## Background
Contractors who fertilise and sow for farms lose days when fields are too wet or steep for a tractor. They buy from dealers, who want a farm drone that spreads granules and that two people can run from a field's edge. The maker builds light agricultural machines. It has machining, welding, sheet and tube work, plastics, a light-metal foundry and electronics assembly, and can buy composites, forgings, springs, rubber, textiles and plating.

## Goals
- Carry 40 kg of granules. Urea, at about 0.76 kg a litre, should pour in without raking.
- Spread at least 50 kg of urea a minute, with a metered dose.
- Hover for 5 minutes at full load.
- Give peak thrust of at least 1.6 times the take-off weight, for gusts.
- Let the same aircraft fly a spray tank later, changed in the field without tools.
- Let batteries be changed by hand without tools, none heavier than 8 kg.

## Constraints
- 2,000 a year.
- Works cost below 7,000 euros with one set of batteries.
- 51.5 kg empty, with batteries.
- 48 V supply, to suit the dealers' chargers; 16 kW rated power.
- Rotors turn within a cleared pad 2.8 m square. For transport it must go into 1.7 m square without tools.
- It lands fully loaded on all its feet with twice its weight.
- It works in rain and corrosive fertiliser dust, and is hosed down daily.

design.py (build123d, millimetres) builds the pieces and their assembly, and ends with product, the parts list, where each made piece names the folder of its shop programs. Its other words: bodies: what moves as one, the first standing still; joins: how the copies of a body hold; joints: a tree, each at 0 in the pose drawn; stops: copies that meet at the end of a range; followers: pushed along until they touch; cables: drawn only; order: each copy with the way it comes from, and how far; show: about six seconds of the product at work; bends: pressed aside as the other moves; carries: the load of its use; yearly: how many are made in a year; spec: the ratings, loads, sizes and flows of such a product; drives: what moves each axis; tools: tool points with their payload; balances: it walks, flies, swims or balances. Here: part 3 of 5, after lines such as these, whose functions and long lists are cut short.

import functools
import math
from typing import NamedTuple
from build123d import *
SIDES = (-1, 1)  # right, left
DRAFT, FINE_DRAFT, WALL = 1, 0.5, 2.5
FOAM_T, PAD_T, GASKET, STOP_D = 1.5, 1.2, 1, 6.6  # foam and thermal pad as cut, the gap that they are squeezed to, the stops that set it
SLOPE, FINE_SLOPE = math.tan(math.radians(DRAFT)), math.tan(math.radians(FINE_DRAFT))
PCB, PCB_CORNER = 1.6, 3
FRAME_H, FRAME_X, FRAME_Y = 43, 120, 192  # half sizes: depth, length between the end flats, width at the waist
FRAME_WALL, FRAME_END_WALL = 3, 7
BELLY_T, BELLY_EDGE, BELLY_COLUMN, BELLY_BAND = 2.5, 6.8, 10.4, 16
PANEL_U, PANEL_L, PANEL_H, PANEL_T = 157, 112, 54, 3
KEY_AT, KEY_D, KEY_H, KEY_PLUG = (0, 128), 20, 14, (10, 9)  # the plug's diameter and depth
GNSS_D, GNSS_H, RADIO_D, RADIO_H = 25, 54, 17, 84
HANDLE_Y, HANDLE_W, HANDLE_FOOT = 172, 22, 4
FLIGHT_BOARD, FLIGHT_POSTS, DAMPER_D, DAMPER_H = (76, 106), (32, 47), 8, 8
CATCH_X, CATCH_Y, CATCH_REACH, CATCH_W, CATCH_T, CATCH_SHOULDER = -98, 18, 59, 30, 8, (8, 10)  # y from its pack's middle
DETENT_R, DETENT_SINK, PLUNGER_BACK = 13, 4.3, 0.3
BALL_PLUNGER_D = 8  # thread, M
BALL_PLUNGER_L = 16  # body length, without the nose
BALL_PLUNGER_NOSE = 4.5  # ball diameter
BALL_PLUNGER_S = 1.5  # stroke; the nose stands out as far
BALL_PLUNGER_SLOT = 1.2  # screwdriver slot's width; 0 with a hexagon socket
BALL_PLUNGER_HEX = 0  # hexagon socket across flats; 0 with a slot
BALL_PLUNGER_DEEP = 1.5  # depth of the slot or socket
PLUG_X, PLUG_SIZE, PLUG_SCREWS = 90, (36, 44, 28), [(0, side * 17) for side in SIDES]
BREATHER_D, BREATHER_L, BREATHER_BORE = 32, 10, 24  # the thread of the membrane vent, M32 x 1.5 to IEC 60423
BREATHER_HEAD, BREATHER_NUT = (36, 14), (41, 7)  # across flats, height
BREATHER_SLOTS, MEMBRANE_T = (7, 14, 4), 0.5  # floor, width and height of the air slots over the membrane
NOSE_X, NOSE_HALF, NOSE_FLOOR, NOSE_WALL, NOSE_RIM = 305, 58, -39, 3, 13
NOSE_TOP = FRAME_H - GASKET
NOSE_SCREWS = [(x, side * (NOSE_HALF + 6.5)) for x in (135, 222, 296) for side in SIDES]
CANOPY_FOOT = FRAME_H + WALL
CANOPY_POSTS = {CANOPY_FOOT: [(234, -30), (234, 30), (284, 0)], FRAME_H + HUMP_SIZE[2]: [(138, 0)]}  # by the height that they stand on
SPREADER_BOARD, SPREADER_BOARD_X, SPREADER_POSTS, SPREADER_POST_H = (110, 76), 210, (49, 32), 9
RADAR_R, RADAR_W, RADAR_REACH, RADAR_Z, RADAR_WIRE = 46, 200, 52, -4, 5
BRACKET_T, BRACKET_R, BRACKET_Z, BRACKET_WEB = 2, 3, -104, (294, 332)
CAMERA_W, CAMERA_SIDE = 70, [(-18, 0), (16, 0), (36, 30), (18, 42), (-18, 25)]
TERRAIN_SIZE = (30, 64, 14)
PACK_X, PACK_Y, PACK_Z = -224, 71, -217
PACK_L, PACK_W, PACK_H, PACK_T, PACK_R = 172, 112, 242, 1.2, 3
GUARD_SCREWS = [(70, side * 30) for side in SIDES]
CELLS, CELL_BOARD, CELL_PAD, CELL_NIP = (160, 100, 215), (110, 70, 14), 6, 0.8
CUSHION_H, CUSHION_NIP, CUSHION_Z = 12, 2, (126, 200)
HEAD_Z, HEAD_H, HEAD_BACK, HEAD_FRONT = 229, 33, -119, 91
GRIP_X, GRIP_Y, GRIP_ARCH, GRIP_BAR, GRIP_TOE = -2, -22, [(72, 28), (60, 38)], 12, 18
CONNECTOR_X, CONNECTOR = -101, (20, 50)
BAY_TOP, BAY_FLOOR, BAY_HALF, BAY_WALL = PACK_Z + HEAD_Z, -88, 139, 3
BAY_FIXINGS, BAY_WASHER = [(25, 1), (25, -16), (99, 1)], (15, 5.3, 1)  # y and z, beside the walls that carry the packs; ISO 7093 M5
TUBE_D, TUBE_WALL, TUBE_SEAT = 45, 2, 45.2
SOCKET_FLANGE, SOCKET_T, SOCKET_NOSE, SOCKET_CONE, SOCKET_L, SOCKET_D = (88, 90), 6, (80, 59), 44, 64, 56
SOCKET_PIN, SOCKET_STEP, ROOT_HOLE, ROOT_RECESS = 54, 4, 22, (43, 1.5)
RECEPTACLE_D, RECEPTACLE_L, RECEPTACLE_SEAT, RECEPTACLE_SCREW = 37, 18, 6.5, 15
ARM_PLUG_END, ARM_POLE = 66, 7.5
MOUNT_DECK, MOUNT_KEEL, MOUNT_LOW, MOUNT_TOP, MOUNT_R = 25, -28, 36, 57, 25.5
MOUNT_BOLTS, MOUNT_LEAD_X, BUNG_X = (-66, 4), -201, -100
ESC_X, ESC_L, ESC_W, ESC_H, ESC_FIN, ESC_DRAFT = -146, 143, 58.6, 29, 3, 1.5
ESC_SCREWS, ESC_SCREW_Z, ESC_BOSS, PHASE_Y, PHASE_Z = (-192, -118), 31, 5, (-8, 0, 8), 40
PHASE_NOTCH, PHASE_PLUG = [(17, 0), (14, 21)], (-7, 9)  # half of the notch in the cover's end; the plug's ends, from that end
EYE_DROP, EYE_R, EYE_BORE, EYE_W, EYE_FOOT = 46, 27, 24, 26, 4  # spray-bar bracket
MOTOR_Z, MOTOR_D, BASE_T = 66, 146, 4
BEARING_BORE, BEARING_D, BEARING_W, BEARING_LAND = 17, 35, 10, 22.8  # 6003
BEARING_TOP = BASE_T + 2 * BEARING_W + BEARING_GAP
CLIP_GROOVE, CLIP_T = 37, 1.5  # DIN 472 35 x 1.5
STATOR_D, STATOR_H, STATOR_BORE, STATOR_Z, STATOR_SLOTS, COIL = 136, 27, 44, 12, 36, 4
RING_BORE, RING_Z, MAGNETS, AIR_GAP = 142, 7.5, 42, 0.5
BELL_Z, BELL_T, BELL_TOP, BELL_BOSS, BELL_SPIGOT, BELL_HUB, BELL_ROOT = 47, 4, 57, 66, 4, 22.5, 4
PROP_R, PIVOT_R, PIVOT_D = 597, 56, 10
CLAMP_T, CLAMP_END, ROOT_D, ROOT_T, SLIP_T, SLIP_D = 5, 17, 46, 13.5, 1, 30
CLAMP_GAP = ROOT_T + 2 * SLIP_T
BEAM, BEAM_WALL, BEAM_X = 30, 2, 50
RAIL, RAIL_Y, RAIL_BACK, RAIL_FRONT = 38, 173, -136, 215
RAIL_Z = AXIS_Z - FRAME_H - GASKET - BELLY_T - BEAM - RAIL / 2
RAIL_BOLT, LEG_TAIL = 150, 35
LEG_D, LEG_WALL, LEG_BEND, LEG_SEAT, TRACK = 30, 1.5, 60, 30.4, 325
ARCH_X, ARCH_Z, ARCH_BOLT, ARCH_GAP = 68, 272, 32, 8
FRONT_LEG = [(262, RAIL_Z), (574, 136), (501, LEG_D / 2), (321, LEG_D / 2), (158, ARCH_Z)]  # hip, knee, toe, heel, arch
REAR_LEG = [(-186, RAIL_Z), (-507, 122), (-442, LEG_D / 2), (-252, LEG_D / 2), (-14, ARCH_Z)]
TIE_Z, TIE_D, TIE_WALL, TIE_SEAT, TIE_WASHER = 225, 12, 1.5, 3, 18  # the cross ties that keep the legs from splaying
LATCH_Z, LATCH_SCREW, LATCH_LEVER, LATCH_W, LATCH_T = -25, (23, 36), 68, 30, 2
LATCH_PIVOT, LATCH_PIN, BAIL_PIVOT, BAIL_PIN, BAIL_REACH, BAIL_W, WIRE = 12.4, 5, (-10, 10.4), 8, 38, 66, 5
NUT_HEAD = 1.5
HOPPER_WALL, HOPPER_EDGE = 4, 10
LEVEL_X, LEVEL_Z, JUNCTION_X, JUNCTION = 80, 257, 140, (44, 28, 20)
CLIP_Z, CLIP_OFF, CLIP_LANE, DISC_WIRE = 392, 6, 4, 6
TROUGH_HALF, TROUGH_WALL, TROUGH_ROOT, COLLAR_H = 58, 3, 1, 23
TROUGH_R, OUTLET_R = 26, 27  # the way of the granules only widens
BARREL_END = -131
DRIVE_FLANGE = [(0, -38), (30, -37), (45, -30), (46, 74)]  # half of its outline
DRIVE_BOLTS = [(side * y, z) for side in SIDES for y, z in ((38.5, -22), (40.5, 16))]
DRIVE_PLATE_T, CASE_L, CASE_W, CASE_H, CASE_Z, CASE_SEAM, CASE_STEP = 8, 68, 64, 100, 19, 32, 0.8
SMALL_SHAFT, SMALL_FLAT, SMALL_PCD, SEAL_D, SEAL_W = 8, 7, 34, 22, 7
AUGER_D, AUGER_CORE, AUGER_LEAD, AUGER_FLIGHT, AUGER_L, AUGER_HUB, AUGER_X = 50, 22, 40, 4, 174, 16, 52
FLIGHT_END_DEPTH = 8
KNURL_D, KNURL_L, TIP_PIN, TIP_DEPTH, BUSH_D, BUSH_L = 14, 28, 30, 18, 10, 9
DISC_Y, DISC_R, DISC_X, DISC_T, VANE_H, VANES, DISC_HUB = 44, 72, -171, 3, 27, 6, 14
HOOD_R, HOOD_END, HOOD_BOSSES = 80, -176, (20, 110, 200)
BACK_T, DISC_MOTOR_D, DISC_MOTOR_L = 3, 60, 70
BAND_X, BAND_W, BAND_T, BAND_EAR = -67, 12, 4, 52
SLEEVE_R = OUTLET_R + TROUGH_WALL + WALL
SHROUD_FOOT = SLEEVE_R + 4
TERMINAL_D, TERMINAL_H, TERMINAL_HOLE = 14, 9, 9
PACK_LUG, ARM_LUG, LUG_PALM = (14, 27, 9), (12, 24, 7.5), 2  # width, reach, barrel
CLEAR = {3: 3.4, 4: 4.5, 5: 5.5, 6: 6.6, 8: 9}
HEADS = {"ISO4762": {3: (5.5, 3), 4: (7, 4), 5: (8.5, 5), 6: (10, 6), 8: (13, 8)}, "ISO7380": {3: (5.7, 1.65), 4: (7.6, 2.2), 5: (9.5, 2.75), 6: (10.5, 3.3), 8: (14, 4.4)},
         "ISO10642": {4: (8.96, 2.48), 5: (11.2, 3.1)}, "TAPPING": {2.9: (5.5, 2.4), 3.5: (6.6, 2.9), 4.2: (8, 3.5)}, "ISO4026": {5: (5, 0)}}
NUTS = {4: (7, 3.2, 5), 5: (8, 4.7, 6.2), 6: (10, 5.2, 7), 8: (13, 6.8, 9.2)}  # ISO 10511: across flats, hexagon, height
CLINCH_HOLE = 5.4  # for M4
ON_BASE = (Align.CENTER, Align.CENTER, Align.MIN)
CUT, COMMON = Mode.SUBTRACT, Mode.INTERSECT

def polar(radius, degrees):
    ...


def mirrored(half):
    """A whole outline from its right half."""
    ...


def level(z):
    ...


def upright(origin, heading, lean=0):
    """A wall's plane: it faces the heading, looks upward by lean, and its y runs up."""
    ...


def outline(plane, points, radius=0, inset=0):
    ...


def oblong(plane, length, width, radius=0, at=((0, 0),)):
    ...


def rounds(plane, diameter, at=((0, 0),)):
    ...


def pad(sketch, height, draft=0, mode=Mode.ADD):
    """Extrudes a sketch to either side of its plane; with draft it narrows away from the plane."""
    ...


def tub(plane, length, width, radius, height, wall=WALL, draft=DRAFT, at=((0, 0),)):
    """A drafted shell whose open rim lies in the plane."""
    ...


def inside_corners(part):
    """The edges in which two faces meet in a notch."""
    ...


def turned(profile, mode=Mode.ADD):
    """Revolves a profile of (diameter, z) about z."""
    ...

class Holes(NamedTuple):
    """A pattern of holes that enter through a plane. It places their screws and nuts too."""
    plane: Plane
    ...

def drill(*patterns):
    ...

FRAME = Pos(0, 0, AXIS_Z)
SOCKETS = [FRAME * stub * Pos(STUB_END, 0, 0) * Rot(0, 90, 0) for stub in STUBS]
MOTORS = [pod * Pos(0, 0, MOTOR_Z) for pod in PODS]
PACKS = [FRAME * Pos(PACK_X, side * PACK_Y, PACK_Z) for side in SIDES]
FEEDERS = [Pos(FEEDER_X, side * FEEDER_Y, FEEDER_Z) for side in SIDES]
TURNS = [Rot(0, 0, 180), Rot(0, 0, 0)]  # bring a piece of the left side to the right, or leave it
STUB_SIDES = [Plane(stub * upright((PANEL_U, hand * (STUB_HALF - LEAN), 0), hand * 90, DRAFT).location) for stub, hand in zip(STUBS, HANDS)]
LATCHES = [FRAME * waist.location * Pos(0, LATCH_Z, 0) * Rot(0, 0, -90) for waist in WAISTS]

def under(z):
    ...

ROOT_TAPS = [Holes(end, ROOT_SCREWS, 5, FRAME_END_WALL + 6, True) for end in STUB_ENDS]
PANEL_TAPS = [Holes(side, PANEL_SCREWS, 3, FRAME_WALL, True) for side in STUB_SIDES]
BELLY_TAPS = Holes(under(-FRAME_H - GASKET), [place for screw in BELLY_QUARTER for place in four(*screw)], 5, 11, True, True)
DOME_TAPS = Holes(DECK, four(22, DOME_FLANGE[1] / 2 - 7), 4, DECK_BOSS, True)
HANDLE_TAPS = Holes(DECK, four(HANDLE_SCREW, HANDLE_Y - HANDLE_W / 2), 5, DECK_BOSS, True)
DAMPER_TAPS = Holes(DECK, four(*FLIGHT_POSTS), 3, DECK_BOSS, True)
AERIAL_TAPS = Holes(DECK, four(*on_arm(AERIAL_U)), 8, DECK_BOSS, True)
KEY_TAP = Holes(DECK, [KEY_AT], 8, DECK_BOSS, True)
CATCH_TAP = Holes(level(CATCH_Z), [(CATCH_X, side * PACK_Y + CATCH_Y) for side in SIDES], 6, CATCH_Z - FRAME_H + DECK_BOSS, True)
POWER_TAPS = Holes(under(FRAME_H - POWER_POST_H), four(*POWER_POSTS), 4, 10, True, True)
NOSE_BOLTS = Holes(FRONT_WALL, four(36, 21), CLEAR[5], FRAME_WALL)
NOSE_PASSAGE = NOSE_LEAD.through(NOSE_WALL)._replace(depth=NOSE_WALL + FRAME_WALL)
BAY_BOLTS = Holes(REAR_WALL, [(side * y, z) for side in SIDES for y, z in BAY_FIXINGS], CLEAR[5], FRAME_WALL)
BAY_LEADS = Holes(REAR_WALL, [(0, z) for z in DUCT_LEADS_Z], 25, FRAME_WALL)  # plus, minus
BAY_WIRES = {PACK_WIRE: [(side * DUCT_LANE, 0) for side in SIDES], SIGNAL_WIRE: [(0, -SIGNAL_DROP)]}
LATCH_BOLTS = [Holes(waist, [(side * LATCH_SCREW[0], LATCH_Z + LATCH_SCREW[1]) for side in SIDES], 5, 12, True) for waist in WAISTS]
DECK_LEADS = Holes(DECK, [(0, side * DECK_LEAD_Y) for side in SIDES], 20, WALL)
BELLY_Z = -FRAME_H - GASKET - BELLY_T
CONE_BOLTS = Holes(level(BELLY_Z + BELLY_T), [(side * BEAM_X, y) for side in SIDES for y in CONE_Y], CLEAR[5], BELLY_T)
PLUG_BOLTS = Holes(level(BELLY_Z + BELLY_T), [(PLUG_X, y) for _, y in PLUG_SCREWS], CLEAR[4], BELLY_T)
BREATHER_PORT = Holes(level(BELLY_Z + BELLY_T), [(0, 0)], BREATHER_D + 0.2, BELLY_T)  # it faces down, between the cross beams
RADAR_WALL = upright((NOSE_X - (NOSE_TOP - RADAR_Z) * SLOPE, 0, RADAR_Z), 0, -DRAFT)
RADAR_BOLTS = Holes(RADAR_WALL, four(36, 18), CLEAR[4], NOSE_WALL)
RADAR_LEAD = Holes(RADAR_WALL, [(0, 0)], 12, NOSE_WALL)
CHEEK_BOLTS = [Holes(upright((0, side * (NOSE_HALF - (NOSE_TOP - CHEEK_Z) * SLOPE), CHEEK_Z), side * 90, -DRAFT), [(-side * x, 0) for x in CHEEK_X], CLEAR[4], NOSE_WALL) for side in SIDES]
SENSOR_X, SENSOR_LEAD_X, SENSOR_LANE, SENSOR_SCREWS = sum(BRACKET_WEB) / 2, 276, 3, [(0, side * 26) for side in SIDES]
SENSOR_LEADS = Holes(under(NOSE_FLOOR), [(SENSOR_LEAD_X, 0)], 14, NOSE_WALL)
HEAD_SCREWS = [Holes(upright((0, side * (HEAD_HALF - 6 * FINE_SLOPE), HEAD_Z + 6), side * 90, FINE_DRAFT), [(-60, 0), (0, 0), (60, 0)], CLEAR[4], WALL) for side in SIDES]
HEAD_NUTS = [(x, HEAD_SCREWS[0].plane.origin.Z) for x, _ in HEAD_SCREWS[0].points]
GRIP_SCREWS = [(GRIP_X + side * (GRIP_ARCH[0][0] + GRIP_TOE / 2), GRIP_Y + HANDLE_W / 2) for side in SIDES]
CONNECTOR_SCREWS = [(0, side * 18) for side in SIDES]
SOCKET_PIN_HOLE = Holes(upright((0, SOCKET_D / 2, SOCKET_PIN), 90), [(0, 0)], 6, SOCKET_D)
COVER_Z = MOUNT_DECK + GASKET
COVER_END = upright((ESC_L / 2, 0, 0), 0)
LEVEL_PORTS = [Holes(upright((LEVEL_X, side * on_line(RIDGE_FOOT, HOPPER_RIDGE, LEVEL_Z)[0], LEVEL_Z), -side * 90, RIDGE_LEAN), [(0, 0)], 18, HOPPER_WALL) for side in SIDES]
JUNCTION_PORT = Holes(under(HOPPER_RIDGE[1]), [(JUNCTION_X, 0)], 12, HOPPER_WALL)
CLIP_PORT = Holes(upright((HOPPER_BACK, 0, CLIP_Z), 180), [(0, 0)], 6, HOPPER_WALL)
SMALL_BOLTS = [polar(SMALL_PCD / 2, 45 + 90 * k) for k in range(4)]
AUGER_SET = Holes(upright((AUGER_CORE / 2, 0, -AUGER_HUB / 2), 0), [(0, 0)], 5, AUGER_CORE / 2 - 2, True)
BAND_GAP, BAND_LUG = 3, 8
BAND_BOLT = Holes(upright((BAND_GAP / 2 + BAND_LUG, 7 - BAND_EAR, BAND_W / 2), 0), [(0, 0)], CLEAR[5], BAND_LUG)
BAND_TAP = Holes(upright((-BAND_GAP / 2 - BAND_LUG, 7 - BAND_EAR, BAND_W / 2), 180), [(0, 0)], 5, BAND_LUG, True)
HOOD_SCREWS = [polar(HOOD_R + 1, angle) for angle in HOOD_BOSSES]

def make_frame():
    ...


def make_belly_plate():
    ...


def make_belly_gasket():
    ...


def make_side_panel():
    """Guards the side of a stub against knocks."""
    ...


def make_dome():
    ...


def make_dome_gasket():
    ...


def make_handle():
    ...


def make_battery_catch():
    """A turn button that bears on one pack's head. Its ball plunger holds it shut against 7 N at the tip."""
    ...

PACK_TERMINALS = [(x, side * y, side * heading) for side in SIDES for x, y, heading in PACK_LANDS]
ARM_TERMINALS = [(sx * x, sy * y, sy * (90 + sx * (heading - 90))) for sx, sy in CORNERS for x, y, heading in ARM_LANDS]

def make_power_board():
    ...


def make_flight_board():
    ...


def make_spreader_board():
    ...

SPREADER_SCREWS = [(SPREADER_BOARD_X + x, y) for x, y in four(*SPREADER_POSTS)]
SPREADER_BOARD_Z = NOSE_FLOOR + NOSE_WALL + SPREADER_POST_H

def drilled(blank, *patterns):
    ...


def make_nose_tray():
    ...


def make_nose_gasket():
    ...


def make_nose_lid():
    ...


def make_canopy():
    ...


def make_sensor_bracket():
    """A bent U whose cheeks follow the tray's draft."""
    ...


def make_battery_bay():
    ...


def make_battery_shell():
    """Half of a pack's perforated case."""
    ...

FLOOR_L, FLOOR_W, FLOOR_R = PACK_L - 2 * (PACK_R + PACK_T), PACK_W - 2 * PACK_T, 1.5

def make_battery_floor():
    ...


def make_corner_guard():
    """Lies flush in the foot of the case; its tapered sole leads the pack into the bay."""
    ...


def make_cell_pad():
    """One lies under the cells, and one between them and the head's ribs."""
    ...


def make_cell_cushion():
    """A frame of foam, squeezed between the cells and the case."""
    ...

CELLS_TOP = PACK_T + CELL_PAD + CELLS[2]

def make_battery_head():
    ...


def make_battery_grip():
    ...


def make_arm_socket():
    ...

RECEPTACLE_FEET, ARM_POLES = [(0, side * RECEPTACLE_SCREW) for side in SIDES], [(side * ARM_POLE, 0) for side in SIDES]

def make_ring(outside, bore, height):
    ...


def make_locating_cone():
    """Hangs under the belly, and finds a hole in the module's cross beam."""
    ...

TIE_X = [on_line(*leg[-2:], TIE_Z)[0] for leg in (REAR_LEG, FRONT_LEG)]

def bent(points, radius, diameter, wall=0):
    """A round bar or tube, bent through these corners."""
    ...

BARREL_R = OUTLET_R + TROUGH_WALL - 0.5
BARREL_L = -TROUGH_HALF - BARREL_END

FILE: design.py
CASE_LEAD = Holes(upright((0, CASE_Z + CASE_H / 2 - 20 * SLOPE, 20), 90, DRAFT), [(0, 0)], 8, 3)

@functools.cache
def case_moulding():
    with BuildPart() as case:
        pad(outline(Plane.XY, mirrored(DRIVE_FLANGE), 4), 3, DRAFT)
        pad(oblong(Plane.XY, CASE_W, CASE_H, 28, [(0, CASE_Z)]), CASE_SEAM, DRAFT)
        tub(Plane.XY, CASE_W - 2 * CASE_STEP, CASE_H - 2 * CASE_STEP, 28 - CASE_STEP, CASE_L, CASE_LEAD.depth - CASE_STEP, at=[(0, CASE_Z)])
        fillet(case.edges().group_by(Axis.Z)[-1], 3)
        foot, _, roof = inside_corners(case.part).group_by(Axis.Z)
        fillet(foot + roof, CASE_LEAD.depth / 2)
        pad(rounds(Plane.XY, CLEAR[4], DRIVE_BOLTS), 3, mode=CUT)
    return case.part


def make_drive_case():
    return drilled(case_moulding(), CASE_LEAD)


AUGER_BORE = Holes(Plane.XY, [(0, 0)], SMALL_SHAFT, 21, blind=True)
AUGER_TIP = [(d, (d + 1 - AUGER_CORE) / 2 - AUGER_L) for d in (AUGER_CORE - 1, AUGER_D + 1)]  # the flight runs out on a 45 degree cone, clear of the spokes
# Where the flight would run out to a feather edge in the hub's face, it is milled off along a tangent to the core
FLIGHT_END = upright((0, 0, -AUGER_HUB), 360 * (AUGER_FLIGHT / 2 - AUGER_HUB) / AUGER_LEAD).offset(AUGER_CORE / 2 - 0.1)
AUGER_ENDS = [Holes(level(-AUGER_HUB), [(0, 0)], KNURL_D, KNURL_L + 1, blind=True), Holes(under(-AUGER_L), [(0, 0)], SMALL_SHAFT - 0.1, TIP_DEPTH, blind=True)]
KNURL_OVER = KNURL_D + 0.05
HUB_PROFILE = [(KNURL_OVER - 2, -AUGER_HUB - KNURL_L), (KNURL_OVER, 1 - AUGER_HUB - KNURL_L), (KNURL_OVER, -AUGER_HUB), (AUGER_CORE, -AUGER_HUB), (AUGER_CORE, 0)]


def make_screw_hub():
    """Its knurled spigot is pressed into the feed screw; its set screw bears on the flat of the gear motor's shaft."""
    with BuildPart() as hub:
        turned([(0, -AUGER_HUB - KNURL_L), *HUB_PROFILE, (0, 0)])
        drill(AUGER_BORE, AUGER_SET)
    return hub.part


def make_feed_screw():
    """Right-handed; the outer face of its hub lies on z = 0, and the flight runs down from the hub."""
    turns = math.ceil(AUGER_L / AUGER_LEAD)
    section = oblong(Plane.XZ, (AUGER_D - AUGER_CORE) / 2 + 1, AUGER_FLIGHT, 0, [((AUGER_D + AUGER_CORE) / 4 - 0.5, 0)])
    one_turn = sweep(section, Helix(AUGER_LEAD, AUGER_LEAD, AUGER_D / 2), is_frenet=True)
    with BuildPart() as screw:
        pad(rounds(level(AUGER_LEAD).rotated((0, 0, 90)), AUGER_CORE), -(turns + 2) * AUGER_LEAD)
        for k in range(turns):
            with Locations((0, 0, -(k + 1) * AUGER_LEAD)):
                add(one_turn)
        turned([(0, -AUGER_L), *AUGER_TIP, (AUGER_TIP[1][0], -AUGER_HUB), (0, -AUGER_HUB)], COMMON)
        pad(oblong(FLIGHT_END, AUGER_D, 2 * FLIGHT_END_DEPTH), AUGER_D / 2, mode=CUT)
        drill(*AUGER_ENDS)
    return screw.part


SHROUD_T, HOOD_L, SLEEVE_L = 3, BARREL_END - HOOD_END, BARREL_L - 1


BUSH_SEAT = Holes(level(BUSH_L - SHROUD_T), [(0, 0)], BUSH_D, BUSH_L)


def shroud_moulding(side):
    """z = 0 against the barrel's end, +z forward: a slit sleeve, a wall with the screw's bearing on three spokes, and a hood over the disc."""
    hood = [(HOOD_R, 0), (HOOD_R - 0.5, -HOOD_L), (HOOD_R - 3, -HOOD_L), (HOOD_R - 3.5, 0)]
    bosses = [(x + DISC_Y, y) for x, y in HOOD_SCREWS]
    with BuildPart() as shroud:
        pad(rounds(Plane.XY, 2 * HOOD_R + 14, [(DISC_Y, 0)]), -SHROUD_T, DRAFT)
        split(bisect_by=upright((0, -SHROUD_FOOT, 0), -90, -3), keep=Keep.BOTTOM)
        revolve(outline(Plane(Pos(DISC_Y, 0, 0) * Rot(0, 0, HOOD_BOSSES[0]) * Plane.XZ.location), hood), Axis((DISC_Y, 0, 0), (0, 0, 1)), HOOD_BOSSES[-1] - HOOD_BOSSES[0])
        pad(rounds(Plane.XY, 10, bosses), -HOOD_L, FINE_DRAFT)
        pad(rounds(Plane.XY, 2 * SLEEVE_R), SLEEVE_L, FINE_DRAFT)
        fillet(inside_corners(shroud.part), SHROUD_T / 2)
        pad(rounds(Plane.XY, 5.2, bosses), 15 - HOOD_L, FINE_DRAFT, CUT)
        pad(rounds(level(15 - HOOD_L), 3.7, bosses), -15, FINE_DRAFT, CUT)
        pad(rounds(level(SLEEVE_L), 2 * BARREL_R + 0.04), -SLEEVE_L, FINE_DRAFT, CUT)
        with BuildSketch() as outlet:
            Circle(OUTLET_R)
            Circle(BUSH_D / 2 + 3.5, mode=CUT)
            with PolarLocations(OUTLET_R, 3, 90):
                Rectangle(2 * OUTLET_R, 3.5, mode=CUT)
        pad(outlet.sketch, -SHROUD_T, mode=CUT)
        pad(rounds(Plane.XY, BUSH_D + 6), BUSH_L - SHROUD_T, DRAFT)
        pad(rounds(BUSH_SEAT.plane, BUSH_D - 1), -BUSH_L, FINE_DRAFT, CUT)
        for width, end in ((3.2, 1), (1.8, -1)):  # only the upper slit takes the barrel's key
            pad(oblong(level(SLEEVE_L), width, SLEEVE_R, 0, [(0, end * SLEEVE_R)]), -36, FINE_DRAFT, CUT)
        if side < 0:
            mirror(about=Plane.YZ, mode=Mode.REPLACE)
    return shroud.part


def make_disc_shroud(side):
    return drilled(shroud_moulding(side), BUSH_SEAT)


def make_disc_shroud_right():
    return make_disc_shroud(-1)


def make_disc_shroud_left():
    return make_disc_shroud(1)


BAND_R = SLEEVE_R - (BAND_X - BAND_W - BARREL_END) * FINE_SLOPE


def band_section():
    with BuildSketch() as section:
        Circle(BAND_R + BAND_T)
        add(oblong(Plane.XY, BAND_GAP + 2 * BAND_LUG, BAND_EAR, 2, [(0, -BAND_EAR / 2)]))
        Circle(BAND_R, mode=CUT)
        add(oblong(Plane.XY, BAND_GAP, 2 * BAND_EAR, 0, [(0, -BAND_EAR)]), mode=CUT)
    return section.sketch


def make_clamp_collar():
    with BuildPart() as collar:
        pad(band_section(), BAND_W)
        drill(BAND_BOLT, BAND_TAP)
    return collar.part


def flatted(plane, play=0):
    """The section of an 8 mm shaft with its flat toward +x."""
    with BuildSketch(plane) as section:
        Circle((SMALL_SHAFT + play) / 2)
        add(oblong(Plane.XY, SMALL_SHAFT, SMALL_SHAFT, 0, [(SMALL_FLAT + play / 2, 0)]), mode=CUT)
    return section.sketch


def make_spreading_disc():
    with BuildPart() as disc:
        pad(rounds(Plane.XY, 2 * DISC_R), DISC_T, 3)
        pad(rounds(level(DISC_T), 15), DISC_HUB - DISC_T, DRAFT)
        for k in range(VANES):
            pad(oblong(level(DISC_T).rotated((0, 0, 360 * k / VANES)), DISC_R - 18, 2.6, 1, [(DISC_R / 2 + 7, 0)]), VANE_H, DRAFT)
        fillet(inside_corners(disc.part), DISC_T / 2)
        pad(flatted(Plane.XY, 0.1), DISC_HUB, mode=CUT)
    return disc.part


def make_disc_plate():
    with BuildPart() as plate:
        with BuildSketch():
            Circle(HOOD_R + 8)
            add(oblong(Plane.XY, 4 * HOOD_R, 2 * HOOD_R, 0, [(0, -HOOD_R - SHROUD_FOOT)]), mode=CUT)
            Circle(SEAL_D / 2 + 0.15, mode=CUT)
            add(rounds(Plane.XY, CLEAR[4], SMALL_BOLTS + HOOD_SCREWS), mode=CUT)
        extrude(amount=BACK_T)
    return plate.part


# ================================================================ bought units and standard parts
def hexagon(z, across_flats):
    with BuildSketch(level(z)) as sketch:
        RegularPolygon(across_flats / 2, 6, major_radius=False)
    return sketch.sketch


@functools.cache
def make_screw(name):
    """By its name, such as ISO4762 M4x12."""
    standard, size = name.split()[:2]
    d, length = map(float, size.lstrip("M").split("x"))
    head, high = HEADS[standard][d]
    tip = [(0, -length), (0.2 * d, -length), (d, 0.8 * d - length)] if standard == "TAPPING" else [(0, -length), (0.8 * d, -length), (d, 0.1 * d - length)]
    top = {"ISO4762": [(d, 0), (head, 0), (head, 0.9 * high), (0.9 * head, high)], "ISO7380": [(d, 0), (head, 0), (head, 0.15 * high), (0.85 * head, 0.55 * high), (0.65 * head, high)],
           "TAPPING": [(d, 0), (head, 0), (head, 0.6 * high), (0.68 * head, high)], "ISO10642": [(d, -high), (head, 0)], "ISO4026": [(d, 0)]}[standard]
    with BuildPart() as screw:
        turned([*tip, *top, (0, top[-1][1])])
        pad(hexagon(top[-1][1], (0.75 if standard == "ISO4762" else 0.55) * d), -0.4 * d, mode=CUT)
    return screw.part


@functools.cache
def make_lock_nut(d):
    flats, body, high = NUTS[d]
    with BuildPart() as nut:
        pad(hexagon(0, flats), body)
        pad(rounds(level(body), 0.94 * flats), high - body, 18)
        pad(rounds(Plane.XY, d), high, mode=CUT)
    return nut.part


def make_rivet_nut():
    with BuildPart() as nut:
        turned([(7.2, NUT_HEAD), (13, NUT_HEAD), (13, 0), (8.9, 0), (8.9, -14), (6, -14), (6, -7.5), (7.2, -7.5)])
    return nut.part


def make_clinch_nut():
    with BuildPart() as nut:
        turned([(4, -0.9), (CLINCH_HOLE, -0.9), (CLINCH_HOLE, 0), (7.9, 0), (7.9, 2), (4, 2)])
    return nut.part


def make_flanged_bush(bore, outside, length, flange):
    with BuildPart() as bush:
        turned([(bore, 1), (flange, 1), (flange, 0), (outside, 0), (outside, 0.8 - length), (outside - 0.6, -length), (bore, -length)])
    return bush.part


def make_saddle_washer():
    """Its origin lies on the axis of the leg that it cups."""
    with BuildPart() as washer:
        pad(rounds(level(LEG_D / 2 + TIE_SEAT), TIE_WASHER), -TIE_SEAT - 2.5)
        extrude(rounds(Plane.YZ, LEG_D), TIE_WASHER, both=True, mode=CUT)
        pad(rounds(Plane.XY, CLEAR[6]), LEG_D, mode=CUT)
    return washer.part


def make_circlip():
    with BuildPart() as clip:
        with BuildSketch():
            Circle(CLIP_GROOVE / 2)
            Circle(CLIP_GROOVE / 2 - 3.4, mode=CUT)
            add(oblong(Plane.XY, 6.8, CLIP_GROOVE, 0, [(0, -CLIP_GROOVE / 2)]), mode=CUT)
        extrude(amount=CLIP_T)
    return clip.part


YOKE_D = 96


def make_stator_core():
    with BuildPart() as core:
        with BuildSketch():
            Circle(STATOR_D / 2)
            with PolarLocations(STATOR_D / 2, STATOR_SLOTS):
                Rectangle(STATOR_D - YOKE_D, 4.6, mode=CUT)
            Circle(STATOR_BORE / 2, mode=CUT)
            with PolarLocations((YOKE_D + STATOR_BORE) / 4 - 1, 8):
                Circle(8, mode=CUT)
        extrude(amount=STATOR_H)
    return core.part


def make_stator_winding():
    with BuildPart() as winding:
        for z in (-COIL, STATOR_H):
            revolve(oblong(Plane.XZ, (STATOR_D - YOKE_D) / 2, COIL, 1.5, [((STATOR_D + YOKE_D) / 4 - 2, z + COIL / 2)]), Axis.Z)
        with PolarLocations((STATOR_D + YOKE_D) / 4 - 2, STATOR_SLOTS):
            Box(15, 4.2, STATOR_H, align=ON_BASE)
    return winding.part


def make_magnet_ring():
    with BuildPart() as ring:
        with BuildSketch(level(STATOR_Z - RING_Z)):
            Circle(RING_BORE / 2 + 1)
            Circle(STATOR_D / 2 + AIR_GAP, mode=CUT)
            with PolarLocations(STATOR_D / 2, MAGNETS):
                Rectangle(RING_BORE - STATOR_D + 1, 2, mode=CUT)
        extrude(amount=STATOR_H)
        turned([(RING_BORE, 0), (MOTOR_D - 1, 0), (MOTOR_D, 0.5), (MOTOR_D, BELL_Z - RING_Z), (RING_BORE + 1, BELL_Z - RING_Z), (RING_BORE, BELL_Z - RING_Z - 0.5)])
    return ring.part


def make_aerial(diameter, height):
    """A helical aerial on a hollow M8 stud."""
    with BuildPart() as aerial:
        turned([(0, -10), (8, -10), (8, 0), (diameter + 6, 0), (diameter + 5, 6), (diameter, 10), (diameter - 1, height - 2), (diameter - 4, height), (0, height)])
    return aerial.part


def make_key_socket():
    """Stands on a hollow M8 stud, like the aerials."""
    plug, deep = KEY_PLUG
    with BuildPart() as socket:
        turned([(0, -10), (8, -10), (8, 0), (KEY_D, 0), (KEY_D, KEY_H), (plug, KEY_H), (plug, KEY_H - deep), (0, KEY_H - deep)])
    return socket.part


def make_pack_key():
    """Closes a loop for each pack; with the key out, neither gives current."""
    plug, deep = KEY_PLUG
    with BuildPart() as key:
        turned([(0, KEY_H - deep + 0.5), (plug - 0.1, KEY_H - deep + 0.5), (plug - 0.1, KEY_H), (KEY_D, KEY_H), (KEY_D, KEY_H + 3),
                (10, KEY_H + 5), (10, KEY_H + 14), (16, KEY_H + 16), (16, KEY_H + 20), (0, KEY_H + 20)])
    return key.part


def make_damper():
    with BuildPart() as damper:
        turned([(0, -6), (3, -6), (3, 0), (DAMPER_D, 0), (DAMPER_D, DAMPER_H), (3, DAMPER_H), (3, DAMPER_H - 5), (0, DAMPER_H - 5)])
    return damper.part


def make_grommet(holes):
    lip, bore, wall = holes.d + 2.8, holes.d - 3, holes.depth
    with BuildPart() as grommet:
        turned([(bore, 1.5), (lip - 1.5, 1.5), (lip, 0), (holes.d, 0), (holes.d, -wall), (lip, -wall), (lip - 1.5, -wall - 1.5), (bore, -wall - 1.5)])
    return grommet.part


def make_lead_seal(holes, leads):
    """A tight rubber plug, slit to take its leads and pushed in from behind the wall."""
    d, wall = holes.d + 1.3, holes.depth
    with BuildPart() as seal:
        turned([(0, 0), (holes.d - 0.4, 0), (d, -1), (d, -wall), (d + 2, -wall), (d + 2, -wall - 3), (0, -wall - 3)])
        for lead, points in leads.items():
            pad(rounds(Plane.XY, lead, points), -wall - 3, mode=CUT)
    return seal.part


def make_tube_bung():
    bore = TUBE_D - 2 * TUBE_WALL
    with BuildPart() as bung:
        turned([(0, 0), (bore - 1, 0), (bore + 1, 3), (bore + 1, 10), (bore - 6, 10), (bore - 6, 3), (0, 3)])
    return bung.part


def make_arm_receptacle():
    """Stands on the end of a stub, on two feet that pass the root seal; z runs along the arm."""
    with BuildPart() as receptacle:
        turned([(0, ROOT_RECESS[1]), (RECEPTACLE_D, ROOT_RECESS[1]), (RECEPTACLE_D, RECEPTACLE_L - 3), (RECEPTACLE_D - 4, RECEPTACLE_L), (0, RECEPTACLE_L)])
        pad(rounds(Plane.XY, 5, RECEPTACLE_FEET), ROOT_RECESS[1])
        pad(oblong(level(RECEPTACLE_SEAT), 6.5, 8, 1, RECEPTACLE_FEET), RECEPTACLE_L, mode=CUT)
        pad(rounds(Plane.XY, CLEAR[3], RECEPTACLE_FEET), RECEPTACLE_SEAT, mode=CUT)
        drill(Holes(level(RECEPTACLE_L), ARM_POLES, 8.1, 12.5, blind=True, sink=10.5))
    return receptacle.part


def make_arm_plug():
    """The tube centres it and the root pin, which passes through its insulation, holds it: it mates as the arm is bolted on."""
    with BuildPart() as plug:
        pad(rounds(level(RECEPTACLE_L), TUBE_D - 2 * TUBE_WALL - 0.6), 8)
        pad(oblong(level(RECEPTACLE_L), 4 * ARM_POLE, 18, 7), ARM_PLUG_END - RECEPTACLE_L)
        pad(rounds(level(RECEPTACLE_L), 8, ARM_POLES), -12)
        drill(SOCKET_PIN_HOLE)
    return plug.part


def make_phase_plug():
    """Three sockets in a grooved rubber block, with the motor's plugs in them; y runs up, z out of the cover's end."""
    (inner, outer), groove = PHASE_PLUG, WALL + 0.6
    with BuildPart() as plug:
        for over, z, thickness in ((0.3, 0, -groove), (2, 0, 1.2), (2, -groove, -1.2)):
            pad(outline(level(z), mirrored([(x + over, y and y + over) for x, y in PHASE_NOTCH])), thickness)
        pad(rounds(level(inner), 7.5, [(y, PHASE_Z - COVER_Z) for y in PHASE_Y]), outer - inner)
    return plug.part


def make_terminal_post():
    with BuildPart() as post:
        turned([(6, -PCB), (TERMINAL_HOLE - 0.1, -PCB), (TERMINAL_HOLE - 0.1, 0), (TERMINAL_D, 0), (TERMINAL_D, TERMINAL_H), (6, TERMINAL_H)])
    return post.part


def make_lug(width, reach, barrel):
    """The lead leaves along +x."""
    with BuildPart() as lug:
        pad(oblong(Plane.XY, reach - 4, width, 4, [((reach - 4 - width) / 2, 0)]), LUG_PALM)
        pad(rounds(Plane.YZ.offset(reach), barrel, [(0, barrel / 2 + 0.2)]), width / 2 + 3 - reach)
        pad(rounds(Plane.XY, 6.4), LUG_PALM, mode=CUT)
    return lug.part


def make_ball_plunger_body():
    r = BALL_PLUNGER_NOSE / 2
    lip = 0.12 * r
    mouth = math.sqrt(r * r - max(0, r - BALL_PLUNGER_S - lip) ** 2) + 0.02
    with BuildPart() as body:
        with Locations((0, 0, -BALL_PLUNGER_L / 2)):
            Cylinder(BALL_PLUNGER_D / 2, BALL_PLUNGER_L)
        chamfer(body.edges().filter_by(GeomType.CIRCLE), 0.08 * BALL_PLUNGER_D)
        with Locations((0, 0, -lip / 2)):
            Cylinder(mouth, lip, mode=Mode.SUBTRACT)  # rolled in, keeps the ball
        with Locations((0, 0, -lip - 0.3 * BALL_PLUNGER_L)):
            Cylinder(r + 0.05, 0.6 * BALL_PLUNGER_L, mode=Mode.SUBTRACT)  # room for the spring
        if BALL_PLUNGER_SLOT:
            with Locations((0, 0, BALL_PLUNGER_DEEP / 2 - BALL_PLUNGER_L)):
                Box(2 * BALL_PLUNGER_D, BALL_PLUNGER_SLOT, BALL_PLUNGER_DEEP, mode=Mode.SUBTRACT)
        else:
            with BuildSketch(Plane.XY.offset(-BALL_PLUNGER_L)):
                RegularPolygon(BALL_PLUNGER_HEX / 2, 6, major_radius=False)
            extrude(amount=BALL_PLUNGER_DEEP, mode=Mode.SUBTRACT)
    return body.part


def make_ball_plunger_ball():
    with BuildPart() as ball:
        with Locations((0, 0, BALL_PLUNGER_S - BALL_PLUNGER_NOSE / 2)):
            Sphere(BALL_PLUNGER_NOSE / 2)
    return ball.part


def make_catch_screw():
    d, length = CATCH_SHOULDER
    with BuildPart() as screw:
        turned([(0, -11), (6, -11), (6, -2.6), (4.6, -2.6), (4.6, 0), (d - 0.02, 0), (d - 0.02, length), (13, length), (13, length + 5), (12, length + 5.5), (0, length + 5.5)])
        pad(hexagon(length + 5.5, 4), -3.3, mode=CUT)
    return screw.part


def make_rod(diameter, length, edge=0.6):
    with BuildPart() as rod:
        pad(rounds(Plane.XY, diameter), length)
        chamfer(rod.edges().filter_by(GeomType.CIRCLE), edge)
    return rod.part


def make_radar():
    """z = 0 on its back; x runs across the aircraft."""
    with BuildPart() as radar:
        with BuildSketch(Plane.YZ):
            add(rounds(Plane.XY, 2 * RADAR_R, [(0, RADAR_REACH)]))
            add(outline(Plane.XY, mirrored([(30, 0), (38, RADAR_REACH - 20)])))
        extrude(amount=RADAR_W / 2, both=True)
        fillet([edge for face in radar.faces().filter_by(Axis.X) for edge in face.edges()], 4)
        pad(rounds(Plane.XY, 4, RADAR_BOLTS.points), 9, mode=CUT)
        for side in SIDES:  # each end cap has a seam and a ring of sunk screws
            cap = Plane((side * RADAR_W / 2, 0, RADAR_REACH), z_dir=(side, 0, 0))
            pad(rounds(cap, 2 * RADAR_R - 10), -0.8, mode=CUT)
            pad(rounds(cap, 2 * RADAR_R - 12), -0.8)
            pad(rounds(cap, 5, [polar(RADAR_R - 11, 45 * k) for k in range(8)]), -2, mode=CUT)
    return radar.part


def make_camera():
    (x0, z0), (x1, z1) = CAMERA_SIDE[1:3]
    with BuildPart() as camera:
        extrude(outline(Plane.XZ, CAMERA_SIDE, 3), CAMERA_W / 2, both=True)
        pad(rounds(Plane(((x0 + x1) / 2, 0, (z0 + z1) / 2), z_dir=(z1 - z0, 0, x0 - x1)), 20), 4, 20)
        pad(rounds(Plane.XY, 4, SENSOR_SCREWS), 11, mode=CUT)
    return camera.part


def make_terrain_radar():
    length, width, height = TERRAIN_SIZE
    with BuildPart() as radar:
        pad(oblong(Plane.XY, length, width, 5), -height, 3)
        pad(rounds(Plane.XY, CLEAR[4], SENSOR_SCREWS), -height, mode=CUT)
    return radar.part


def make_module_plug():
    length, width, height = PLUG_SIZE
    with BuildPart() as plug:
        pad(oblong(Plane.XY, length, width, 8), -height, 4)
        pad(rounds(Plane.XY, 21), 8)
        pad(rounds(Plane.XY, 4, PLUG_SCREWS), -10, mode=CUT)
    return plug.part


def make_breather():
    """Lets the barometer read the outside air, and keeps water out of frame, dome and nose. Its sealing ring lies on z = 0."""
    (flats, height), (floor, width, gap) = BREATHER_HEAD, BREATHER_SLOTS
    with BuildPart() as breather:
        pad(hexagon(0, flats), height)
        pad(rounds(Plane.XY, BREATHER_D), -BREATHER_L)
        pad(rounds(level(-BREATHER_L), BREATHER_BORE), BREATHER_L + floor - MEMBRANE_T, mode=CUT)
        with BuildSketch(level(floor)), PolarLocations(0, 3):
            Rectangle(width, 2 * flats)
        extrude(amount=gap, mode=CUT)
    return breather.part


def make_breather_nut():
    flats, height = BREATHER_NUT
    with BuildPart() as nut:
        pad(hexagon(0, flats), height)
        pad(rounds(Plane.XY, BREATHER_D), height, mode=CUT)
    return nut.part


def barbed_stud(port):
    """The profile of a stud that snaps through the hopper's wall and seals its hole."""
    d, wall = port.d, port.depth
    return [(d, 0), (d, -wall), (1.15 * d, -wall), (0.9 * d, -wall - 6)]


def make_level_sensor():
    with BuildPart() as sensor:
        turned([(0, 14), (12, 14), (14, 6), (28, 5), (28, 0), *barbed_stud(LEVEL_PORTS[0]), (14, -14), (0, -14)])
    return sensor.part


def make_junction():
    length, width, height = JUNCTION
    with BuildPart() as junction:
        pad(oblong(Plane.XY, length, width, 4), height)
        turned([(0, 0), *barbed_stud(JUNCTION_PORT), (0, -HOPPER_WALL - 6)])
    return junction.part


def make_lead_clip():
    with BuildPart() as clip:
        pad(oblong(Plane.XY, 20, 12, 2), 2 * CLIP_OFF)
        turned([(0, 0), *barbed_stud(CLIP_PORT), (0, -HOPPER_WALL - 6)])
        extrude(rounds(Plane.XZ, DISC_WIRE, [(side * CLIP_LANE, CLIP_OFF) for side in SIDES]), 6, both=True, mode=CUT)
    return clip.part


def make_cell_stack():
    length, width, height = CELLS
    with BuildPart() as stack:
        pad(oblong(Plane.XY, length, width, 4), height)
        pad(oblong(level(height), *CELL_BOARD[:2], 3), CELL_BOARD[2])  # potted management board
    return stack.part


PACK_POLES, POLE_D, POLE_L, BARRIER = [(0, -11), (0, 11)], 10, 18, (16, 3, 21)  # the barrier stands between the pins, and above them
SOCKET_H = BAY_TOP - BAY_FLOOR - BAY_WALL


def make_pack_plug():
    """The live half: its contacts lie deep in holes that open downward."""
    with BuildPart() as plug:
        pad(oblong(Plane.XY, *CONNECTOR, 4), HEAD_H - WALL)
        drill(Holes(under(0), PACK_POLES, POLE_D + 0.1, POLE_L, sink=POLE_D + 4))
        pad(oblong(Plane.XY, BARRIER[0] + 1, BARRIER[1] + 1), BARRIER[2] + 0.5, mode=CUT)
        pad(rounds(level(HEAD_H - WALL), 4, CONNECTOR_SCREWS), -9, mode=CUT)
    return plug.part


def make_pack_socket():
    with BuildPart() as socket:
        pad(oblong(Plane.XY, *CONNECTOR, 4), -SOCKET_H)
        pad(rounds(Plane.XY, POLE_D, PACK_POLES), POLE_L)
        pad(oblong(Plane.XY, *BARRIER[:2]), BARRIER[2], 2)
        pad(rounds(level(-SOCKET_H), 4, CONNECTOR_SCREWS), 9, mode=CUT)
    return socket.part


def make_small_motor(diameter, length, boss):
    """The face that it is flanged by lies on z = 0, the shaft points to +z."""
    with BuildPart() as motor:
        turned([(0, -length), (diameter - 4, -length), (diameter, 2 - length), (diameter, 0), (SEAL_D - 0.05, 0), (SEAL_D - 0.05, boss), (SMALL_SHAFT + 0.1, boss), (SMALL_SHAFT + 0.1, -20), (0, -20)])
        pad(rounds(Plane.XY, 4, SMALL_BOLTS), -9, mode=CUT)
    return motor.part


def make_small_shaft(length, flat, tapped=0):
    with BuildPart() as shaft:
        pad(rounds(level(-20), SMALL_SHAFT - 0.02), 20 + length - flat)
        pad(flatted(level(length - flat), -0.02), flat)
        if tapped:
            pad(rounds(level(length), 4), -tapped, mode=CUT)
    return shaft.part


def make_shaft_seal():
    with BuildPart() as seal:
        turned([(SMALL_SHAFT, 0), (SEAL_D, 0), (SEAL_D, SEAL_W), (SEAL_D - 3, SEAL_W), (SEAL_D - 3, 2), (SMALL_SHAFT + 3, 2), (SMALL_SHAFT + 3, 5), (SMALL_SHAFT, 5)])
    return seal.part


def make_latch_base():
    """Its back lies on z = 0; the bail reaches toward +x."""
    wide = LATCH_W - 2 * LATCH_T - 0.3
    with BuildPart() as base:
        pad(oblong(Plane.XY, 66, wide, 0, [(-26, 0)]), LATCH_T)
        pad(oblong(Plane.XY, 16, 2 * LATCH_SCREW[0] + 16, 6, [(-LATCH_SCREW[1], 0)]), LATCH_T)
        pad(oblong(Plane.XY, 10, LATCH_T, 0, [(0, side * (wide - LATCH_T) / 2) for side in SIDES]), LATCH_PIVOT + 4.5)
        fillet(base.edges().filter_by(Axis.Y).group_by(Axis.Z)[-1], 4)
        extrude(rounds(Plane.XZ, LATCH_PIN, [(0, LATCH_PIVOT)]), LATCH_W / 2 + 1, both=True)
        pad(rounds(Plane.XY, CLEAR[5], [(-LATCH_SCREW[1], side * LATCH_SCREW[0]) for side in SIDES]), LATCH_T, mode=CUT)
    return base.part


def make_latch_lever():
    top = LATCH_PIVOT + 10
    with BuildPart() as lever:
        extrude(outline(Plane.XZ, [(7, 5), (7, top), (-LATCH_LEVER, top), (-LATCH_LEVER, top - 6), (-44, top - 9), (-38, LATCH_T), (-28, LATCH_T), (-20, 4)], 2), LATCH_W / 2, both=True)
        pad(oblong(level(top - LATCH_T), 3 * LATCH_LEVER, LATCH_W - 2 * LATCH_T), -top, mode=CUT)
        pad(oblong(level(top), 20, LATCH_W - 2 * LATCH_T, 0, [(8, 0)]), -top, mode=CUT)
        extrude(rounds(Plane.XZ, LATCH_PIN + 0.1, [(0, LATCH_PIVOT)]), LATCH_W, both=True, mode=CUT)
        extrude(rounds(Plane.XZ, BAIL_PIN + 0.1, [BAIL_PIVOT]), LATCH_W, both=True, mode=CUT)
    return lever.part


def make_latch_bail():
    """A U-bolt in a trunnion; its nuts set the latch's draw."""
    (x, z), y = BAIL_PIVOT, (BAIL_W - WIRE) / 2
    bolt = bent([(x - 9, -y, z), (BAIL_REACH, -y, z), (BAIL_REACH, y, z), (x - 9, y, z)], 1.5 * WIRE, WIRE)
    with BuildPart() as bail:
        add(bolt)
        extrude(rounds(Plane.XZ, BAIL_PIN, [BAIL_PIVOT]), y, both=True)
        for side in SIDES:
            pad(oblong(level(z - 4.5), BAIL_PIN + 1, 12, 0, [(x, side * y)]), 9)
            extrude(Plane.YZ.offset(x) * Pos(side * y, z) * hexagon(0, NUTS[WIRE][0]), 7.5, both=True)
    return bail.part


# ================================================================ places of the copies
def at(parents, *places):
    """Each of these places on each parent."""
    return [parent * place for parent in (parents if isinstance(parents, list) else [parents]) for place in places]


def heads(patterns, lift=0):
    return [place for holes in patterns for place in holes.places(lift)]


def spots(plane, points):
    return [plane.location * Pos(x, y) for x, y in points]


def up(z):
    return Pos(0, 0, z)


def across(x, heading=0, z=0):
    """A place on a feeder or an arm, square to its axis."""
    return upright((x, 0, z), heading).location


BEARING_PLACES = at(MOTORS, up(BASE_T), up(BEARING_TOP - BEARING_W))
PHASE_PLUG_PLACE = Pos(ESC_X, 0, COVER_Z) * COVER_END.location
POWER_PLACE = FRAME * POWER_TAPS.plane.location
PACK_POSTS, ARM_POSTS = ([POWER_PLACE * Location((x, -y, PCB), (0, 0, -heading)) for x, y, heading in terminals] for terminals in (PACK_TERMINALS, ARM_TERMINALS))
CATCHES = at(FRAME, *CATCH_TAP.places())
PLUNGERS = at(CATCHES, Pos(-DETENT_R, 0) * under(PLUNGER_BACK).location)
GUARDS = at(PACKS, *TURNS)
RAILS = [Pos(0, side * RAIL_Y, RAIL_Z) for side in SIDES]
RAIL_PINS = [Holes(upright((RAIL_BOLT, side * (RAIL_Y + RAIL / 2), RAIL_Z), side * 90), [(0, 0)], CLEAR[5], RAIL) for side in SIDES]
BEAM_Z = RAIL_Z + (RAIL + BEAM) / 2
TIES = [Plane((x, 0, TIE_Z), x_dir=(leg[-1][0] - x, 0, ARCH_Z - TIE_Z), z_dir=(0, 1, 0)).location for x, leg in zip(TIE_X, (REAR_LEG, FRONT_LEG))]
FLIPS = [Rot(180, 0, 0), Rot(0, 0, 0)]
KEEPERS = at(TURNS, Pos(0, RAIL_Y + RAIL / 2, RAIL_Z))
EYE = upright((sum(MOUNT_BOLTS) / 2, EYE_W / 2, MOUNT_KEEL), -90).location
PACK_TOP = level(HEAD_Z + HEAD_H)
DRIVE_X, DISC_MOTOR_X = TROUGH_HALF + DRIVE_PLATE_T, HOOD_END - BACK_T
AUGERS, GEARMOTORS = at(FEEDERS, across(AUGER_X) * Rot(0, 0, 90)), at(FEEDERS, across(DRIVE_X, 180))
SHROUDS, BANDS = at(FEEDERS, across(BARREL_END)), at(FEEDERS, across(BAND_X - BAND_W))
DISC_AXES = [feeder * Pos(0, side * DISC_Y) for feeder, side in zip(FEEDERS, SIDES)]
DISCS, DISC_MOTORS = at(DISC_AXES, across(DISC_X)), at(DISC_AXES, across(DISC_MOTOR_X))
DISC_FLAT = DISC_HUB - 0.3
DISC_SHAFT = DISC_X - DISC_MOTOR_X + DISC_FLAT
PIVOT_GRIP, PIVOT_L, ROOT_PIN_L = 2 * CLAMP_T + CLAMP_GAP - 0.5, 36, 55

def make_pivot_bolt():
    """Its shoulder is shorter than the stack, so that the lock nut sets the blade's friction."""
    with BuildPart() as bolt:
        turned([(0, -4.5), (17, -4.5), (18, -4), (18, 0), (PIVOT_D - 0.03, 0), (PIVOT_D - 0.03, PIVOT_GRIP - 0.5), (8, PIVOT_GRIP), (8, PIVOT_L - 0.6), (6.8, PIVOT_L), (0, PIVOT_L)])
        pad(hexagon(-4.5, 5), 3, mode=CUT)
    return bolt.part


LOCKED = {"Belly screw": "ISO4762 M5x12", "Panel screw": "ISO7380 M3x6", "Dome screw": "ISO7380 M4x10", "Handle screw": "ISO4762 M5x12", "Flight board screw": "ISO7380 M3x6",
          "Power board screw": "ISO7380 M4x10", "Terminal screw": "ISO7380 M6x10", "Latch screw": "ISO7380 M5x12", "Pack socket screw": "ISO7380 M4x10", "Pack plug screw": "ISO7380 M4x10",
          "Head screw": "ISO7380 M4x8", "Guard screw": "ISO7380 M4x6", "Sensor screw": "ISO4762 M4x25", "Receptacle screw": "ISO4762 M3x12", "Root screw": "ISO4762 M5x14",
          "Controller screw": "ISO7380 M3x8", "Cover screw": "ISO7380 M4x8", "Cap screw": "ISO4762 M3x12", "Lug bolt": "ISO7380 M8x12", "Shaft screw": "ISO7380 M8x16",
          "Hub screw": "ISO10642 M5x16", "Post screw": "ISO7380 M6x16", "Hanger bolt": "ISO4762 M6x55", "Gear motor screw": "ISO10642 M4x16", "Set screw": "ISO4026 M5x8",
          "Collar screw": "ISO4762 M5x20", "Disc motor screw": "ISO7380 M4x10", "Disc screw": "ISO7380 M4x10"}
SEALED = {"Plug screw": "ISO7380 M4x10", "Cone screw": "ISO7380 M5x10", "Radar screw": "ISO4762 M4x10"}
SCREWS = {**{name: f"{size} with locking patch" for name, size in LOCKED.items()},  # the patch runs all round, and seals the thread too
          **{name: f"{size} with locking patch and sealing ring" for name, size in SEALED.items()},
          "Nose bolt": "ISO4762 M5x14 with sealing ring", "Bracket bolt": "ISO7380 M4x12", "Bay bolt": "ISO4762 M5x16",
          "Front mount bolt": "ISO4762 M5x60", "Rear mount bolt": "ISO4762 M5x65", "Rail bolt": "ISO7380 M5x45", "Saddle bolt": "ISO4762 M6x45", "Keeper bolt": "ISO7380 M5x50",
          "Spout bolt": "ISO4762 M5x100", "Drive bolt": "ISO4762 M4x20", "Nose lid screw": "TAPPING 3.5x13", "Canopy screw": "TAPPING 3.5x13 with sealing ring",
          "Spreader board screw": "TAPPING 2.9x9.5", "Grip screw": "TAPPING 4.2x16", "Hood screw": "TAPPING 4.2x16"}


def screws(name, places):
    screw = make_screw(SCREWS[name])
    return [place * screw for place in places]


def copies(piece, places):
    return [place * piece for place in places]


if __name__ == "__main__":
    assembly = Compound(children=[
        FRAME * make_frame(),  # Frame-1
        FRAME * up(BELLY_Z) * make_belly_plate(),  # Belly plate-1
        FRAME * up(BELLY_Z + BELLY_T) * make_belly_gasket(),  # Belly gasket-1
        *screws("Belly screw", at(FRAME, *BELLY_TAPS.places(BELLY_T))),  # Belly screw
        *copies(make_side_panel(), [FRAME * side.location for side in STUB_SIDES]),  # Side panel
        *screws("Panel screw", at(FRAME, *heads(PANEL_TAPS, PANEL_T))),  # Panel screw
        FRAME * up(FRAME_H) * make_dome_gasket(),  # Dome gasket-1
        FRAME * up(FRAME_H + GASKET) * make_dome(),  # Dome-1
        *screws("Dome screw", at(FRAME, *DOME_TAPS.places(GASKET + WALL))),  # Dome screw
        *copies(make_handle(), [FRAME * upright((0, side * HANDLE_Y, FRAME_H), -side * 90).location for side in SIDES]),  # Handle
        *screws("Handle screw", at(FRAME, *HANDLE_TAPS.places(HANDLE_FOOT))),  # Handle screw
        *copies(make_aerial(GNSS_D, GNSS_H), at(FRAME, *AERIAL_TAPS.places()[:2])),  # Satellite aerial
        *copies(make_aerial(RADIO_D, RADIO_H), at(FRAME, *AERIAL_TAPS.places()[2:])),  # Radio aerial
        FRAME * KEY_TAP.places()[0] * make_key_socket(),  # Key socket-1
        FRAME * KEY_TAP.places()[0] * make_pack_key(),  # Pack key-1
        *copies(make_grommet(DECK_LEADS), at(FRAME, *DECK_LEADS.places())),  # Deck grommet
        *copies(make_damper(), at(FRAME, *DAMPER_TAPS.places())),  # Damper
        FRAME * up(FRAME_H + DAMPER_H) * make_flight_board(),  # Flight board-1
        *screws("Flight board screw", at(FRAME, *DAMPER_TAPS.places(DAMPER_H + PCB))),  # Flight board screw
        POWER_PLACE * make_power_board(),  # Power board-1
        *screws("Power board screw", at(FRAME, *POWER_TAPS.places(PCB))),  # Power board screw
        *copies(make_terminal_post(), PACK_POSTS + ARM_POSTS),  # Terminal post
        *copies(make_lug(*PACK_LUG), at(PACK_POSTS, up(TERMINAL_H))),  # Pack lug
        *copies(make_lug(*ARM_LUG), at(ARM_POSTS, up(TERMINAL_H))),  # Arm lug
        *screws("Terminal screw", at(PACK_POSTS + ARM_POSTS, up(TERMINAL_H + LUG_PALM))),  # Terminal screw
        *copies(make_battery_catch(), CATCHES),  # Battery catch
        *copies(make_ball_plunger_body(), PLUNGERS),  # Plunger body
        *copies(make_ball_plunger_ball(), PLUNGERS),  # Plunger ball
        *copies(make_ring(12, 8.5, CATCH_SHOULDER[1] - CATCH_T), at(CATCHES, up(CATCH_T))),  # Wave washer
        *copies(make_catch_screw(), CATCHES),  # Catch screw
        *copies(make_latch_base(), LATCHES),  # Latch base
        *copies(make_latch_lever(), LATCHES),  # Latch lever
        *copies(make_latch_bail(), LATCHES),  # Latch bail
        *screws("Latch screw", at(FRAME, *heads(LATCH_BOLTS, LATCH_T))),  # Latch screw
        FRAME * Pos(PLUG_X, 0, BELLY_Z) * make_module_plug(),  # Module plug-1
        *screws("Plug screw", at(FRAME, *PLUG_BOLTS.places())),  # Plug screw
        FRAME * BREATHER_PORT.behind(BELLY_T)[0] * make_breather(),  # Breather-1
        FRAME * BREATHER_PORT.places()[0] * make_breather_nut(),  # Breather nut-1
        *copies(make_locating_cone(), at(FRAME, *CONE_BOLTS.behind(BELLY_T))),  # Locating cone
        *screws("Cone screw", at(FRAME, *CONE_BOLTS.places())),  # Cone screw

        FRAME * make_nose_tray(),  # Nose tray-1
        *screws("Nose bolt", at(FRAME, *NOSE_BOLTS.behind(FRAME_WALL))),  # Nose bolt
        *copies(make_lock_nut(5), at(FRAME, *NOSE_BOLTS.places(NOSE_WALL))),  # Nose nut
        FRAME * NOSE_PASSAGE.places()[0] * make_grommet(NOSE_PASSAGE),  # Nose grommet-1
        FRAME * SENSOR_LEADS.places()[0] * make_lead_seal(SENSOR_LEADS, {4: [(0, side * SENSOR_LANE) for side in SIDES]}),  # Sensor grommet-1
        FRAME * RADAR_LEAD.places()[0] * make_lead_seal(RADAR_LEAD, {RADAR_WIRE: RADAR_LEAD.points}),  # Radar grommet-1
        FRAME * up(NOSE_TOP) * make_nose_gasket(),  # Nose gasket-1
        FRAME * up(FRAME_H) * make_nose_lid(),  # Nose lid-1
        *screws("Nose lid screw", at(FRAME, *spots(level(CANOPY_FOOT), NOSE_SCREWS))),  # Nose lid screw
        FRAME * make_canopy(),  # Canopy-1
        *screws("Canopy screw", at(FRAME, *[place for z, posts in CANOPY_POSTS.items() for place in spots(under(z - WALL), posts)])),  # Canopy screw
        FRAME * Pos(SPREADER_BOARD_X, 0, SPREADER_BOARD_Z) * make_spreader_board(),  # Spreader board-1
        *screws("Spreader board screw", at(FRAME, *spots(level(SPREADER_BOARD_Z + PCB), SPREADER_SCREWS))),  # Spreader board screw
        FRAME * RADAR_WALL.location * make_radar(),  # Radar-1
        *screws("Radar screw", at(FRAME, *RADAR_BOLTS.behind(NOSE_WALL))),  # Radar screw
        FRAME * make_sensor_bracket(),  # Sensor bracket-1
        *screws("Bracket bolt", at(FRAME, *heads(CHEEK_BOLTS, BRACKET_T))),  # Bracket bolt
        *copies(make_lock_nut(4), [FRAME * place for bolts in CHEEK_BOLTS for place in bolts.behind(NOSE_WALL)]),  # Bracket nut
        FRAME * Pos(SENSOR_X, 0, BRACKET_Z + BRACKET_T) * make_camera(),  # Camera-1
        FRAME * Pos(SENSOR_X, 0, BRACKET_Z) * make_terrain_radar(),  # Terrain radar-1
        *screws("Sensor screw", at(FRAME * Pos(SENSOR_X, 0), *spots(under(BRACKET_Z - TERRAIN_SIZE[2]), SENSOR_SCREWS))),  # Sensor screw

        FRAME * make_battery_bay(),  # Battery bay-1
        *copies(make_ring(*BAY_WASHER), at(FRAME, *BAY_BOLTS.places(BAY_WALL))),  # Bay washer
        *screws("Bay bolt", at(FRAME, *BAY_BOLTS.places(BAY_WALL + BAY_WASHER[2]))),  # Bay bolt
        *copies(make_lock_nut(5), at(FRAME, *BAY_BOLTS.behind(FRAME_WALL))),  # Bay nut
        *copies(make_lead_seal(BAY_LEADS, BAY_WIRES), at(FRAME, *BAY_LEADS.places())),  # Bay grommet
        *copies(make_pack_socket(), at(PACKS, Pos(CONNECTOR_X, 0, HEAD_Z))),  # Pack socket
        *screws("Pack socket screw", at(at(PACKS, Pos(CONNECTOR_X, 0)), *spots(under(BAY_FLOOR - PACK_Z), CONNECTOR_SCREWS))),  # Pack socket screw
        *copies(make_battery_shell(), at(PACKS, *TURNS[::-1])),  # Battery shell
        *copies(make_battery_floor(), PACKS),  # Battery floor
        *copies(make_clinch_nut(), at(PACKS, *[upright((x, side * FLOOR_W / 2, z), -side * 90).location for side in SIDES for x, z in HEAD_NUTS])),  # Head nut
        *copies(make_clinch_nut(), at(GUARDS, *spots(level(PACK_T), GUARD_SCREWS))),  # Guard nut
        *copies(make_corner_guard(), GUARDS),  # Corner guard
        *screws("Guard screw", at(GUARDS, *spots(under(-WALL), GUARD_SCREWS))),  # Guard screw
        *copies(make_cell_pad(), at(PACKS, up(PACK_T), up(CELLS_TOP))),  # Cell pad
        *copies(make_cell_stack(), at(PACKS, up(PACK_T + CELL_PAD))),  # Cell stack
        *copies(make_cell_cushion(), at(PACKS, *map(up, CUSHION_Z))),  # Cell cushion
        *copies(make_battery_head(), PACKS),  # Battery head
        *screws("Head screw", at(PACKS, *heads(HEAD_SCREWS))),  # Head screw
        *copies(make_battery_grip(), at(PACKS, upright((GRIP_X, GRIP_Y, HEAD_Z + HEAD_H), 90).location)),  # Battery grip
        *screws("Grip screw", at(PACKS, *spots(PACK_TOP.offset(HANDLE_FOOT), GRIP_SCREWS))),  # Grip screw
        *copies(make_pack_plug(), at(PACKS, Pos(CONNECTOR_X, 0, HEAD_Z))),  # Pack plug
        *screws("Pack plug screw", at(at(PACKS, Pos(CONNECTOR_X, 0)), *spots(PACK_TOP, CONNECTOR_SCREWS))),  # Pack plug screw

        *copies(make_arm_socket(), SOCKETS),  # Arm socket
        *screws("Root screw", at(FRAME, *heads(ROOT_TAPS, SOCKET_T))),  # Root screw
